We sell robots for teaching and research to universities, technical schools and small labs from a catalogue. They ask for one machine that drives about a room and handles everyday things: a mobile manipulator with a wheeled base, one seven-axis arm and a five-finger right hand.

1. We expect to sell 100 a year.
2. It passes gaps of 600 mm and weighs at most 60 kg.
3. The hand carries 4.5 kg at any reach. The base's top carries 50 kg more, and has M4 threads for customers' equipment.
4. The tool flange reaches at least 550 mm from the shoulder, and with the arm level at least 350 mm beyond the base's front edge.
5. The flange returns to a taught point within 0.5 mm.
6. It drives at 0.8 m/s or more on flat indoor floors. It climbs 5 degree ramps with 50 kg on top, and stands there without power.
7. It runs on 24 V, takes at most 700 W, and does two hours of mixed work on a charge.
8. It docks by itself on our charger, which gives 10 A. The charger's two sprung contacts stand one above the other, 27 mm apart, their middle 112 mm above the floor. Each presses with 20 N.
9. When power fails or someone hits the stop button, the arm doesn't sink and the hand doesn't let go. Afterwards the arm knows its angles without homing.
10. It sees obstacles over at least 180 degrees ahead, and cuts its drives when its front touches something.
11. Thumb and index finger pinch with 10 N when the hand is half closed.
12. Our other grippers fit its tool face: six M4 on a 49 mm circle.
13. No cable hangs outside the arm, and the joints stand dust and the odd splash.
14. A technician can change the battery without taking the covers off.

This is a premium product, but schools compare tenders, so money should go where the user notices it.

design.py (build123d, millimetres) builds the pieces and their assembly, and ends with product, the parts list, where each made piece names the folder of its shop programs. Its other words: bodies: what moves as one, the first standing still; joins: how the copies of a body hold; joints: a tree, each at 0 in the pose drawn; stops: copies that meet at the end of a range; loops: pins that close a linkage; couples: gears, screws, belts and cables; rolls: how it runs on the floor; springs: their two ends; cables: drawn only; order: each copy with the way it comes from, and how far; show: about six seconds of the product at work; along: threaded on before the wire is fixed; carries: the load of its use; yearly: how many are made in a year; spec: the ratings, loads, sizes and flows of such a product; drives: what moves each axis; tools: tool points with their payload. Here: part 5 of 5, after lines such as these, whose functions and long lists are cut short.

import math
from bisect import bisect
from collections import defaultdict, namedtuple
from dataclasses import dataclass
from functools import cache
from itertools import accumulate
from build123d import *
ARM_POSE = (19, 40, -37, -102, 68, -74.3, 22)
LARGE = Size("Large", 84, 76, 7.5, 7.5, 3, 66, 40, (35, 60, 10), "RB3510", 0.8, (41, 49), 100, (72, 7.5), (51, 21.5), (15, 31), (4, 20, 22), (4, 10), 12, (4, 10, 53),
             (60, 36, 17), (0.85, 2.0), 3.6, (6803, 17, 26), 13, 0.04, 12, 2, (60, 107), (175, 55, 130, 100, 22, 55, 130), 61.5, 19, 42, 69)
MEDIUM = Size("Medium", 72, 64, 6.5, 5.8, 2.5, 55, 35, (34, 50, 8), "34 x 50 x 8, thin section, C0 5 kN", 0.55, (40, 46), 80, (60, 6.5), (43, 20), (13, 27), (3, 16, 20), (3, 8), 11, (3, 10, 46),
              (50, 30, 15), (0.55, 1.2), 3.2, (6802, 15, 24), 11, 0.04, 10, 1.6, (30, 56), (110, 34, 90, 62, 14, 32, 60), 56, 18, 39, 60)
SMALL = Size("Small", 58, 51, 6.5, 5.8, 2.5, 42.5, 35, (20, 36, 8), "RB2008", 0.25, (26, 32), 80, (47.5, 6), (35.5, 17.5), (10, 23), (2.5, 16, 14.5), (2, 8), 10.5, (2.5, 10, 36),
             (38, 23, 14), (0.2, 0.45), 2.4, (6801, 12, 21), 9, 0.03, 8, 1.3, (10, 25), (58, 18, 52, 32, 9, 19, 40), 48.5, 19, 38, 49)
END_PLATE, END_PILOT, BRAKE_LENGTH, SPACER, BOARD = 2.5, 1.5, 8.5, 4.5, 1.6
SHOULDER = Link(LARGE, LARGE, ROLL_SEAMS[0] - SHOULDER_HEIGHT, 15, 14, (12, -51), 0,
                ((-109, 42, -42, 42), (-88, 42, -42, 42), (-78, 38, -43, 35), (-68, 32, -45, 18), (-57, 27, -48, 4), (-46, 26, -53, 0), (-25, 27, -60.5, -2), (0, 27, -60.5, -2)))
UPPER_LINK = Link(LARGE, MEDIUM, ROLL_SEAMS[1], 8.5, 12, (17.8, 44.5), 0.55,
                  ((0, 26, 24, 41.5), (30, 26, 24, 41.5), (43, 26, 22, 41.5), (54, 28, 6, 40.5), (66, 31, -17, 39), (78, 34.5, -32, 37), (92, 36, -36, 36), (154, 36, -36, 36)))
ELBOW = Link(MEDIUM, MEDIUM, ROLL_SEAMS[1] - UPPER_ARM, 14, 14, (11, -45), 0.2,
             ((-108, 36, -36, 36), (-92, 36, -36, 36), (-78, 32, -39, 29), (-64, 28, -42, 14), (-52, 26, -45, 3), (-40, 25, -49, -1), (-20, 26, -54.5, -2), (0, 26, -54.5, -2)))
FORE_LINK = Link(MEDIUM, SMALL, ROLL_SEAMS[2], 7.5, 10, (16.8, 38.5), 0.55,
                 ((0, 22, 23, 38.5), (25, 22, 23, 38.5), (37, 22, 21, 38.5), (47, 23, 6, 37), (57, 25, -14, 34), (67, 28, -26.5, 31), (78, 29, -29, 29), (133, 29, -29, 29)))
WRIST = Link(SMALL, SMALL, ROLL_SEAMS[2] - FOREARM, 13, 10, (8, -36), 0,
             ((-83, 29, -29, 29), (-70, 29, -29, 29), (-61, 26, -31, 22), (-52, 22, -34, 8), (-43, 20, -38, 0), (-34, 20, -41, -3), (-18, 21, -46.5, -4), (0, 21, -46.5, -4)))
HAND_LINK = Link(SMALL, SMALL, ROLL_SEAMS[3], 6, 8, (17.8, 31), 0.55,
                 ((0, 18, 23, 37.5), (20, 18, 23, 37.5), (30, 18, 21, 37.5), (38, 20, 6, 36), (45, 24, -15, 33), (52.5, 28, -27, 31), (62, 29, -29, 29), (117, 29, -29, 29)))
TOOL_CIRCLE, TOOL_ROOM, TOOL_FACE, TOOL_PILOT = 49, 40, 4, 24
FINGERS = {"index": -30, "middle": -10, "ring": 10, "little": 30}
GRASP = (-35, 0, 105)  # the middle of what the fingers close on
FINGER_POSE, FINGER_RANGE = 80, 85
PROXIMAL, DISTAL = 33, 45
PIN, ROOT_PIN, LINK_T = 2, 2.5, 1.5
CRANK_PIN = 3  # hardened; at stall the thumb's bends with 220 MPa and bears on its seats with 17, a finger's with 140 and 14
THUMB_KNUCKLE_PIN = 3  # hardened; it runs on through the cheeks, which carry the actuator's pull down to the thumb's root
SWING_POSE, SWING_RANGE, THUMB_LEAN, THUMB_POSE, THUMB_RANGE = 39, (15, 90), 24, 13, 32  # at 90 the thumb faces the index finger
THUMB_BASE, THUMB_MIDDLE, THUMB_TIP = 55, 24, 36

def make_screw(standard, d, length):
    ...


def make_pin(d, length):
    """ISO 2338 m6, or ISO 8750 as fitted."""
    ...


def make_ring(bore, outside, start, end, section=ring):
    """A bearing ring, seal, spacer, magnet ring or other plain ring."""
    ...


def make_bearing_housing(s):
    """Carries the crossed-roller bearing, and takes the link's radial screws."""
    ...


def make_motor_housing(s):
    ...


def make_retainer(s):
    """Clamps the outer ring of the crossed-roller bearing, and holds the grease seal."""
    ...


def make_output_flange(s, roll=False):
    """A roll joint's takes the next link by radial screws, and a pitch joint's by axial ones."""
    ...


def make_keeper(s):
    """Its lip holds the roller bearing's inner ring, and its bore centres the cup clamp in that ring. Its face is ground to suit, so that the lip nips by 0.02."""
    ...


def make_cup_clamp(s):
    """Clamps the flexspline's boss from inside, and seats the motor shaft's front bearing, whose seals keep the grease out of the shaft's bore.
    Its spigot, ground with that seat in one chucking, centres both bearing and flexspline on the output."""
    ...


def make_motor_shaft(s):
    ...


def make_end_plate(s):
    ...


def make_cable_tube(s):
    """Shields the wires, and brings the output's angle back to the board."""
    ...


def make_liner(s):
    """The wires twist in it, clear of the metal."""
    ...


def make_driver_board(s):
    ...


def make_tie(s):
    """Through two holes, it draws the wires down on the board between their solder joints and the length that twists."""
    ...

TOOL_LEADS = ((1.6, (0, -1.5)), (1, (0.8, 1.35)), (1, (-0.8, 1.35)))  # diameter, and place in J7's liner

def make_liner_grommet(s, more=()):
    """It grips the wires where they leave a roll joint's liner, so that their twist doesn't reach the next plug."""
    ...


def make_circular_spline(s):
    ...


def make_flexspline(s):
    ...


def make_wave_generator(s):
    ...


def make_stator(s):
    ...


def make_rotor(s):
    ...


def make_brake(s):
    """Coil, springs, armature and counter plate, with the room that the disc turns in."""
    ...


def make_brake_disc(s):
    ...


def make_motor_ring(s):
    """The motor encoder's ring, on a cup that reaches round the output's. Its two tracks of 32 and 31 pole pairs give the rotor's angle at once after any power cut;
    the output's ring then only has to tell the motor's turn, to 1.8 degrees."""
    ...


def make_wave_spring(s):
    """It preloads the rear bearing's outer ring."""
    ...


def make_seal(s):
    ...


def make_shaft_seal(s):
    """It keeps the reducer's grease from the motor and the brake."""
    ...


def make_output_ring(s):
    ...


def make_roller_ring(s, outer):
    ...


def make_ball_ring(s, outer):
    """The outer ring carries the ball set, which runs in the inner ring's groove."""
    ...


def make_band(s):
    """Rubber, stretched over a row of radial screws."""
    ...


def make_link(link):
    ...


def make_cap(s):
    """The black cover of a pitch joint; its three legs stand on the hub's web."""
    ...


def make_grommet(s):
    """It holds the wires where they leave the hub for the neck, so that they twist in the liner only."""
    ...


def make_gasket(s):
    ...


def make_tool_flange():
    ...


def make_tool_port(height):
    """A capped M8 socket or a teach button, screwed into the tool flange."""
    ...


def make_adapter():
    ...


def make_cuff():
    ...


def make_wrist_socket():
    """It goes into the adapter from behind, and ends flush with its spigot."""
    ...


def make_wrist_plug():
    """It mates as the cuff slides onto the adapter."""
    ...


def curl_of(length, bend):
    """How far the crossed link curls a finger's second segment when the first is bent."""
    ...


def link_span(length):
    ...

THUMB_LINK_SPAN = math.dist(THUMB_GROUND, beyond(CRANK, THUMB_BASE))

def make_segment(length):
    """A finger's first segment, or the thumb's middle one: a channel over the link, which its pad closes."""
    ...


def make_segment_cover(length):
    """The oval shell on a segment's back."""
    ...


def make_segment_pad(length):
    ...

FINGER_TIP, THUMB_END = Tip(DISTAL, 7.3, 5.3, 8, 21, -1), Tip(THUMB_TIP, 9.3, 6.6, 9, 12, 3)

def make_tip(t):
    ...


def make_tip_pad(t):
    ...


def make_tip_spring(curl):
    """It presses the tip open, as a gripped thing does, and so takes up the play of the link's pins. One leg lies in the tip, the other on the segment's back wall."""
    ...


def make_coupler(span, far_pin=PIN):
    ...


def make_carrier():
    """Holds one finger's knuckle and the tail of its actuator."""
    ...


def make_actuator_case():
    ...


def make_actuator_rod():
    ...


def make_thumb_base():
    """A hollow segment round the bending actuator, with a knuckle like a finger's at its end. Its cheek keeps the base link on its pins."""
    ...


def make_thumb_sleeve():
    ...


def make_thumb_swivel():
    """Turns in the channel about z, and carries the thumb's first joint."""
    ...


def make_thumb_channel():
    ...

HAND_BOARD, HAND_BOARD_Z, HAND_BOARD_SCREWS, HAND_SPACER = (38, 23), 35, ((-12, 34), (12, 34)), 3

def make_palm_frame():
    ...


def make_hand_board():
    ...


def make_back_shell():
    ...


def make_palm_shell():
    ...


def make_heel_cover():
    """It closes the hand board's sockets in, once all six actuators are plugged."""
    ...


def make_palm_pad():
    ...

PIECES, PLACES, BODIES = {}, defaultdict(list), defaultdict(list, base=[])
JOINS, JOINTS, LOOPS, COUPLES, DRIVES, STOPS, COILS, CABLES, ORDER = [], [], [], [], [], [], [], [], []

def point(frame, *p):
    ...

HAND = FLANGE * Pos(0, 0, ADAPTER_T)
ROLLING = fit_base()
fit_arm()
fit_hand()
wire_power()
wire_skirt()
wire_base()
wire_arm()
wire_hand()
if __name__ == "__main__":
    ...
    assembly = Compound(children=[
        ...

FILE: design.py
        *[at * make_cup_clamp(LARGE) for at in PLACES["Large cup clamp"]],  # Large cup clamp
        *[at * make_keeper(LARGE) for at in PLACES["Large keeper ring"]],  # Large keeper ring
        *[at * make_pin(*LARGE.cup_pin) for at in PLACES["Spring pin 4x12"]],  # Spring pin 4x12
        *[at * make_bearing_housing(LARGE) for at in PLACES["Large bearing housing"]],  # Large bearing housing
        *[at * make_roller_ring(LARGE, True) for at in PLACES["Large roller outer ring"]],  # Large roller outer ring
        *[at * make_roller_ring(LARGE, False) for at in PLACES["Large roller inner ring"]],  # Large roller inner ring
        *[at * make_retainer(LARGE) for at in PLACES["Large retainer"]],  # Large retainer
        *[at * make_screw("ISO10642", 3, 40) for at in PLACES["Countersunk screw M3x40"]],  # Countersunk screw M3x40
        *[at * make_seal(LARGE) for at in PLACES["Large seal"]],  # Large seal
        *[at * make_output_flange(LARGE) for at in PLACES["Large output flange"]],  # Large output flange
        *[at * make_output_flange(LARGE, roll=True) for at in PLACES["Large roll flange"]],  # Large roll flange
        *[at * make_pin(4, 10) for at in PLACES["Spring pin 4x10"]],  # Spring pin 4x10
        *[at * make_screw("ISO4762", 4, 20) for at in PLACES["Cap screw M4x20"]],  # Cap screw M4x20
        *[at * make_cable_tube(LARGE) for at in PLACES["Large cable tube"]],  # Large cable tube
        *[at * make_liner(LARGE) for at in PLACES["Large liner"]],  # Large liner
        *[at * make_output_ring(LARGE) for at in PLACES["Large output encoder ring"]],  # Large output encoder ring
        *[at * make_ring(2.7, 4.5, 0, SPACER) for at in PLACES["Driver spacer"]],  # Driver spacer
        *[at * make_driver_board(LARGE) for at in PLACES["Large driver board"]],  # Large driver board
        *[at * make_tie(LARGE) for at in PLACES["Large cable tie"]],  # Large cable tie
        *[at * make_liner_grommet(LARGE) for at in PLACES["Large liner grommet"]],  # Large liner grommet
        *[at * make_screw("ISO7380", 2.5, 12) for at in PLACES["Button screw M2.5x12"]],  # Button screw M2.5x12
        *[at * make_screw("ISO10642", 3, 8) for at in PLACES["Countersunk screw M3x8"]],  # Countersunk screw M3x8
        *[at * make_band(LARGE) for at in PLACES["Large band"]],  # Large band
        *[at * make_link(SHOULDER) for at in PLACES["Shoulder housing"]],  # Shoulder housing
        *[at * make_link(UPPER_LINK) for at in PLACES["Upper arm"]],  # Upper arm
        *[at * make_screw("ISO4762", 4, 10) for at in PLACES["Cap screw M4x10"]],  # Cap screw M4x10
        *[at * make_grommet(LARGE) for at in PLACES["Large grommet"]],  # Large grommet
        *[at * make_gasket(LARGE) for at in PLACES["Large gasket"]],  # Large gasket
        *[at * make_cap(LARGE) for at in PLACES["Large cap"]],  # Large cap
        *[at * make_screw("ISO4762", 2, 6) for at in PLACES["Cap screw M2x6"]],  # Cap screw M2x6
        *[at * make_motor_housing(MEDIUM) for at in PLACES["Medium motor housing"]],  # Medium motor housing
        *[at * make_ball_ring(MEDIUM, True) for at in PLACES["Medium bearing outer ring"]],  # Medium bearing outer ring
        *[at * make_ball_ring(MEDIUM, False) for at in PLACES["Medium bearing inner ring"]],  # Medium bearing inner ring
        *[at * make_stator(MEDIUM) for at in PLACES["Medium stator"]],  # Medium stator
        *[at * make_motor_shaft(MEDIUM) for at in PLACES["Medium motor shaft"]],  # Medium motor shaft
        *[at * make_rotor(MEDIUM) for at in PLACES["Medium rotor"]],  # Medium rotor
        *[at * make_wave_spring(MEDIUM) for at in PLACES["Medium wave spring"]],  # Medium wave spring
        *[at * make_end_plate(MEDIUM) for at in PLACES["Medium end plate"]],  # Medium end plate
        *[at * make_brake(MEDIUM) for at in PLACES["Medium brake"]],  # Medium brake
        *[at * make_brake_disc(MEDIUM) for at in PLACES["Medium brake disc"]],  # Medium brake disc
        *[at * make_screw("ISO4762", 2.5, 16) for at in PLACES["Cap screw M2.5x16"]],  # Cap screw M2.5x16
        *[at * make_motor_ring(MEDIUM) for at in PLACES["Medium motor encoder ring"]],  # Medium motor encoder ring
        *[at * make_circular_spline(MEDIUM) for at in PLACES["Medium circular spline"]],  # Medium circular spline
        *[at * make_flexspline(MEDIUM) for at in PLACES["Medium flexspline"]],  # Medium flexspline
        *[at * make_wave_generator(MEDIUM) for at in PLACES["Medium wave generator"]],  # Medium wave generator
        *[at * make_shaft_seal(MEDIUM) for at in PLACES["Medium shaft seal"]],  # Medium shaft seal
        *[at * make_cup_clamp(MEDIUM) for at in PLACES["Medium cup clamp"]],  # Medium cup clamp
        *[at * make_keeper(MEDIUM) for at in PLACES["Medium keeper ring"]],  # Medium keeper ring
        *[at * make_pin(*MEDIUM.cup_pin) for at in PLACES["Spring pin 3x10"]],  # Spring pin 3x10
        *[at * make_bearing_housing(MEDIUM) for at in PLACES["Medium bearing housing"]],  # Medium bearing housing
        *[at * make_roller_ring(MEDIUM, True) for at in PLACES["Medium roller outer ring"]],  # Medium roller outer ring
        *[at * make_roller_ring(MEDIUM, False) for at in PLACES["Medium roller inner ring"]],  # Medium roller inner ring
        *[at * make_retainer(MEDIUM) for at in PLACES["Medium retainer"]],  # Medium retainer
        *[at * make_screw("ISO10642", 2.5, 35) for at in PLACES["Countersunk screw M2.5x35"]],  # Countersunk screw M2.5x35
        *[at * make_seal(MEDIUM) for at in PLACES["Medium seal"]],  # Medium seal
        *[at * make_output_flange(MEDIUM) for at in PLACES["Medium output flange"]],  # Medium output flange
        *[at * make_output_flange(MEDIUM, roll=True) for at in PLACES["Medium roll flange"]],  # Medium roll flange
        *[at * make_pin(3, 8) for at in PLACES["Spring pin 3x8"]],  # Spring pin 3x8
        *[at * make_cable_tube(MEDIUM) for at in PLACES["Medium cable tube"]],  # Medium cable tube
        *[at * make_liner(MEDIUM) for at in PLACES["Medium liner"]],  # Medium liner
        *[at * make_output_ring(MEDIUM) for at in PLACES["Medium output encoder ring"]],  # Medium output encoder ring
        *[at * make_driver_board(MEDIUM) for at in PLACES["Medium driver board"]],  # Medium driver board
        *[at * make_tie(MEDIUM) for at in PLACES["Medium cable tie"]],  # Medium cable tie
        *[at * make_liner_grommet(MEDIUM) for at in PLACES["Medium liner grommet"]],  # Medium liner grommet
        *[at * make_screw("ISO10642", 2.5, 8) for at in PLACES["Countersunk screw M2.5x8"]],  # Countersunk screw M2.5x8
        *[at * make_band(MEDIUM) for at in PLACES["Medium band"]],  # Medium band
        *[at * make_link(ELBOW) for at in PLACES["Elbow housing"]],  # Elbow housing
        *[at * make_link(FORE_LINK) for at in PLACES["Forearm"]],  # Forearm
        *[at * make_screw("ISO4762", 3, 10) for at in PLACES["Cap screw M3x10"]],  # Cap screw M3x10
        *[at * make_grommet(MEDIUM) for at in PLACES["Medium grommet"]],  # Medium grommet
        *[at * make_gasket(MEDIUM) for at in PLACES["Medium gasket"]],  # Medium gasket
        *[at * make_cap(MEDIUM) for at in PLACES["Medium cap"]],  # Medium cap
        *[at * make_motor_housing(SMALL) for at in PLACES["Small motor housing"]],  # Small motor housing
        *[at * make_ball_ring(SMALL, True) for at in PLACES["Small bearing outer ring"]],  # Small bearing outer ring
        *[at * make_ball_ring(SMALL, False) for at in PLACES["Small bearing inner ring"]],  # Small bearing inner ring
        *[at * make_stator(SMALL) for at in PLACES["Small stator"]],  # Small stator
        *[at * make_motor_shaft(SMALL) for at in PLACES["Small motor shaft"]],  # Small motor shaft
        *[at * make_rotor(SMALL) for at in PLACES["Small rotor"]],  # Small rotor
        *[at * make_wave_spring(SMALL) for at in PLACES["Small wave spring"]],  # Small wave spring
        *[at * make_end_plate(SMALL) for at in PLACES["Small end plate"]],  # Small end plate
        *[at * make_brake(SMALL) for at in PLACES["Small brake"]],  # Small brake
        *[at * make_brake_disc(SMALL) for at in PLACES["Small brake disc"]],  # Small brake disc
        *[at * make_motor_ring(SMALL) for at in PLACES["Small motor encoder ring"]],  # Small motor encoder ring
        *[at * make_circular_spline(SMALL) for at in PLACES["Small circular spline"]],  # Small circular spline
        *[at * make_flexspline(SMALL) for at in PLACES["Small flexspline"]],  # Small flexspline
        *[at * make_wave_generator(SMALL) for at in PLACES["Small wave generator"]],  # Small wave generator
        *[at * make_shaft_seal(SMALL) for at in PLACES["Small shaft seal"]],  # Small shaft seal
        *[at * make_cup_clamp(SMALL) for at in PLACES["Small cup clamp"]],  # Small cup clamp
        *[at * make_bearing_housing(SMALL) for at in PLACES["Small bearing housing"]],  # Small bearing housing
        *[at * make_roller_ring(SMALL, True) for at in PLACES["Small roller outer ring"]],  # Small roller outer ring
        *[at * make_roller_ring(SMALL, False) for at in PLACES["Small roller inner ring"]],  # Small roller inner ring
        *[at * make_retainer(SMALL) for at in PLACES["Small retainer"]],  # Small retainer
        *[at * make_seal(SMALL) for at in PLACES["Small seal"]],  # Small seal
        *[at * make_output_flange(SMALL) for at in PLACES["Small output flange"]],  # Small output flange
        *[at * make_output_flange(SMALL, roll=True) for at in PLACES["Small roll flange"]],  # Small roll flange
        *[at * make_pin(2, 8) for at in PLACES["Spring pin 2x8"]],  # Spring pin 2x8
        *[at * make_cable_tube(SMALL) for at in PLACES["Small cable tube"]],  # Small cable tube
        *[at * make_liner(SMALL) for at in PLACES["Small liner"]],  # Small liner
        *[at * make_output_ring(SMALL) for at in PLACES["Small output encoder ring"]],  # Small output encoder ring
        *[at * make_driver_board(SMALL) for at in PLACES["Small driver board"]],  # Small driver board
        *[at * make_tie(SMALL) for at in PLACES["Small cable tie"]],  # Small cable tie
        *[at * make_liner_grommet(SMALL) for at in PLACES["Small liner grommet"]],  # Small liner grommet
        *[at * make_liner_grommet(SMALL, TOOL_LEADS) for at in PLACES["Tool grommet"]],  # Tool grommet
        *[at * make_band(SMALL) for at in PLACES["Small band"]],  # Small band
        *[at * make_link(WRIST) for at in PLACES["Wrist housing"]],  # Wrist housing
        *[at * make_link(HAND_LINK) for at in PLACES["Hand link"]],  # Hand link
        *[at * make_screw("ISO4762", 2.5, 10) for at in PLACES["Cap screw M2.5x10"]],  # Cap screw M2.5x10
        *[at * make_grommet(SMALL) for at in PLACES["Small grommet"]],  # Small grommet
        *[at * make_gasket(SMALL) for at in PLACES["Small gasket"]],  # Small gasket
        *[at * make_cap(SMALL) for at in PLACES["Small cap"]],  # Small cap
        *[at * make_tool_flange() for at in PLACES["Tool flange"]],  # Tool flange
        *[at * make_tool_port(9) for at in PLACES["Tool socket"]],  # Tool socket
        *[at * make_tool_port(2.5) for at in PLACES["Teach button"]],  # Teach button
        *[at * make_adapter() for at in PLACES["Hand adapter"]],  # Hand adapter
        *[at * make_wrist_socket() for at in PLACES["Wrist socket"]],  # Wrist socket
        *[at * make_cuff() for at in PLACES["Cuff"]],  # Cuff
        *[at * make_wrist_plug() for at in PLACES["Wrist plug"]],  # Wrist plug
        *[at * make_palm_frame() for at in PLACES["Palm frame"]],  # Palm frame
        *[at * make_screw("ISO4762", 4, 8) for at in PLACES["Cap screw M4x8"]],  # Cap screw M4x8
        *[at * make_ring(2.2, 4, 0, HAND_SPACER) for at in PLACES["Hand board spacer"]],  # Hand board spacer
        *[at * make_hand_board() for at in PLACES["Hand board"]],  # Hand board
        *[at * make_screw("ISO4762", 2, 8) for at in PLACES["Cap screw M2x8"]],  # Cap screw M2x8
        *[at * make_thumb_swivel() for at in PLACES["Thumb swivel"]],  # Thumb swivel
        *[at * make_actuator_case() for at in PLACES["Thumb actuator case"]],  # Thumb actuator case
        *[at * make_actuator_rod() for at in PLACES["Thumb actuator rod"]],  # Thumb actuator rod
        *[at * make_pin(2, 14) for at in PLACES["Pin 2x14"]],  # Pin 2x14
        *[at * make_coupler(THUMB_LINK_SPAN, CRANK_PIN) for at in PLACES["Thumb base link"]],  # Thumb base link
        *[at * make_pin(2, 12) for at in PLACES["Pin 2x12"]],  # Pin 2x12
        *[at * make_thumb_base() for at in PLACES["Thumb base"]],  # Thumb base
        *[at * make_pin(ROOT_PIN, 24) for at in PLACES["Pin 2.5x24"]],  # Pin 2.5x24
        *[at * make_thumb_sleeve() for at in PLACES["Thumb sleeve"]],  # Thumb sleeve
        *[at * make_coupler(link_span(THUMB_MIDDLE)) for at in PLACES["Thumb link"]],  # Thumb link
        *[at * make_tip(THUMB_END) for at in PLACES["Thumb tip"]],  # Thumb tip
        *[at * make_tip_pad(THUMB_END) for at in PLACES["Thumb tip pad"]],  # Thumb tip pad
        *[at * make_tip_spring(curl_of(THUMB_MIDDLE, THUMB_POSE)) for at in PLACES["Thumb spring"]],  # Thumb spring
        *[at * make_segment(THUMB_MIDDLE) for at in PLACES["Thumb segment"]],  # Thumb segment
        *[at * make_segment_cover(THUMB_MIDDLE) for at in PLACES["Thumb segment cover"]],  # Thumb segment cover
        *[at * make_pin(THUMB_KNUCKLE_PIN, 22) for at in PLACES["Pin 3x22"]],  # Pin 3x22
        *[at * make_pin(CRANK_PIN, 18) for at in PLACES["Pin 3x18"]],  # Pin 3x18
        *[at * make_pin(CRANK_PIN, 14) for at in PLACES["Pin 3x14"]],  # Pin 3x14
        *[at * make_segment_pad(THUMB_MIDDLE) for at in PLACES["Thumb segment pad"]],  # Thumb segment pad
        *[at * make_actuator_case() for at in PLACES["Actuator case"]],  # Actuator case
        *[at * make_actuator_rod() for at in PLACES["Actuator rod"]],  # Actuator rod
        *[at * make_pin(CRANK_PIN, 10) for at in PLACES["Pin 3x10"]],  # Pin 3x10
        *[at * make_thumb_channel() for at in PLACES["Thumb channel"]],  # Thumb channel
        *[at * make_pin(3, 20) for at in PLACES["Pin 3x20"]],  # Pin 3x20
        *[at * make_pin(2, 20) for at in PLACES["Pin 2x20"]],  # Pin 2x20
        *[at * make_screw("ISO10642", 2.5, 6) for at in PLACES["Countersunk screw M2.5x6"]],  # Countersunk screw M2.5x6
        *[at * make_palm_shell() for at in PLACES["Palm shell"]],  # Palm shell
        *[at * make_screw("TAPPING", 2.2, 9.5) for at in PLACES["Tapping screw 2.2x9.5"]],  # Tapping screw 2.2x9.5
        *[at * make_palm_pad() for at in PLACES["Palm pad"]],  # Palm pad
        *[at * make_carrier() for at in PLACES["Finger carrier"]],  # Finger carrier
        *[at * make_pin(2, 8) for at in PLACES["Pin 2x8"]],  # Pin 2x8
        *[at * make_coupler(link_span(PROXIMAL)) for at in PLACES["Finger link"]],  # Finger link
        *[at * make_tip(FINGER_TIP) for at in PLACES["Finger tip"]],  # Finger tip
        *[at * make_tip_pad(FINGER_TIP) for at in PLACES["Finger tip pad"]],  # Finger tip pad
        *[at * make_tip_spring(curl_of(PROXIMAL, FINGER_POSE)) for at in PLACES["Finger spring"]],  # Finger spring
        *[at * make_segment(PROXIMAL) for at in PLACES["Finger segment"]],  # Finger segment
        *[at * make_segment_cover(PROXIMAL) for at in PLACES["Finger segment cover"]],  # Finger segment cover
        *[at * make_segment_pad(PROXIMAL) for at in PLACES["Finger segment pad"]],  # Finger segment pad
        *[at * make_heel_cover() for at in PLACES["Heel cover"]],  # Heel cover
        *[at * make_back_shell() for at in PLACES["Back shell"]],  # Back shell
        *[at * make_screw("ISO4762", 2, 5) for at in PLACES["Cap screw M2x5"]],  # Cap screw M2x5
        *[at * make_screw("ISO10642", 3, 16) for at in PLACES["Countersunk screw M3x16"]],  # Countersunk screw M3x16
    ])


REACH, LIFT, PLACE = (90, -35, 0, -85, 0, 30, 0), (135, 5, 20, -85, 25, -10, 0), (172, -45, 0, -70, 0, 25, 90)
THUMBS_UP, OPEN_HAND, GRIP = (FINGER_POSE, THUMB_POSE, SWING_POSE), (0, 1, 88), (44, 23, 88)  # fingers, thumb, thumb swing


def posed(roll, arm, hand, seconds):
    move = {f"J{k}": round(angle - drawn, 1) for k, (angle, drawn) in enumerate(zip(arm, ARM_POSE), 1)}
    move |= {name: hand[0] - FINGER_POSE for name in FINGERS} | {"thumb": hand[1] - THUMB_POSE, "thumb swing": hand[2] - SWING_POSE}
    return {"move": {"roll": roll, **move}, "seconds": seconds}


product = {
    "name": "Single-arm mobile manipulator with a five-finger hand",
    "yearly": 100,
    "pieces": PIECES, "bodies": dict(BODIES), "joins": JOINS, "joints": JOINTS, "loops": LOOPS, "couples": COUPLES, "stops": STOPS, "springs": COILS, "drives": DRIVES,
    # Rails
    #   Battery, 24 V 32 Ah: through its blind-mate socket and 6 mm2 to the fuse box and its 50 A main fuse. The two rear contacts charge it,
    #   10 A on 2.5 mm2, through its diode-blocked contacts, so that they are dead to the touch. The fuses lie behind the charging plate.
    #   Drives, 24 V: through two 60 A contactors in series and back to the fuse box. The first closes first; the precharge relay then lays
    #   the resistor across the second for half a second, and opens again. Wheel driver 30 A on 6 mm2, with the shunt regulator, which holds the rail under 31 V when the motors brake.
    #   Arm, 24 V: 20 A on 2.5 mm2 up through the deck, and on 1.3 mm2 as far as J3. The medium drivers pass it on through 12 A fuses on 1 mm2,
    #   the small ones through 7 A fuses on 0.6 mm2. The tool socket has a 1.5 A fuse, and the panel's outlet a 2 A fuse and a diode against feeding back.
    #   Logic, 24 V behind the 5 A fuse and the main switch, which so turns everything off: the converter makes 12 V 5 A for the computer,
    #   the lidar, the coils of contactors and relay, and the base board, which makes 3.3 V. Behind the same switch a 2 A fuse and a pair of its own feed
    #   the controller board's step-downs, so that radio, network and USB run on through a stop; a diode keeps this feed out of the drives' rail.
    #   Hand, 24 V 2 A from J7's driver through the wrist's plug; behind a 2.5 A fuse and a clamp the hand board makes 12 V 3 A and 3.3 V.
    # Drives and inputs
    #   Hub motors and their encoders: the wheel driver's two channels, 15 A each, one cable from each; their brakes: its two outputs, 0.6 A each.
    #   J1 to J7: a driver board in each joint, 31 A peak in the phases of the large, 18 A of the medium and 7 A of the small ones. The motor's
    #   three leads and the brake's two end on it, and its two encoder chips read the magnet rings. Both are absolute: the motor's gives the rotor's angle
    #   to 0.02 degrees at power-up, and the output's tells which of the motor's turns it is. Plus, minus and the CAN pair run from driver to driver.
    #   Six hand actuators: the hand board's sockets, 0.5 A each, one pair for the supply and one for the data.
    #   Teach buttons and tool socket: J7's driver. Panel sockets, arm switch and antenna: the controller board; network and USB through the port board.
    #   Lidar, depth camera, inertial sensor, service socket and the link to the arm's controller: the computer.
    #   Rangers, LED tapes, bumper switch and stop button: the base board. One of the stop button's contacts lies in the first contactor's coil circuit,
    #   the other in the second's and the precharge relay's, so that each alone cuts the rail: wheels and arm lose their supply, all nine brakes fall in,
    #   and computer and controller run on. The board drops all three coils too when the bumper switch closes or its lead breaks, and closes none again
    #   unless the three mirror contacts have shown them open.
    "cables": CABLES,
    "order": ORDER,
    "rolls": {"along": [0, -1, 0], "wheels": ROLLING},
    "tools": [{"on": "Palm pad-1", "at": point(HAND, *GRASP), "payload_kg": 4.5}],
    "carries": [{"on": ["Deck-1"], "newtons": 490}],  # the base's rated 50 kg
    "show": [posed(300, ARM_POSE, OPEN_HAND, 1.2), posed(300, REACH, OPEN_HAND, 1.3), posed(300, REACH, GRIP, 0.5), posed(300, LIFT, GRIP, 0.8), posed(300, PLACE, GRIP, 0.8),
             posed(300, PLACE, OPEN_HAND, 0.4), posed(0, ARM_POSE, (0, THUMB_POSE, SWING_POSE), 1.5), posed(0, ARM_POSE, THUMBS_UP, 0.5)],
    "spec": {"grams": 45000, "volts": 24, "watts": 700, "mates": [["Tool flange-1", f"PCD {TOOL_CIRCLE}"]]},
}
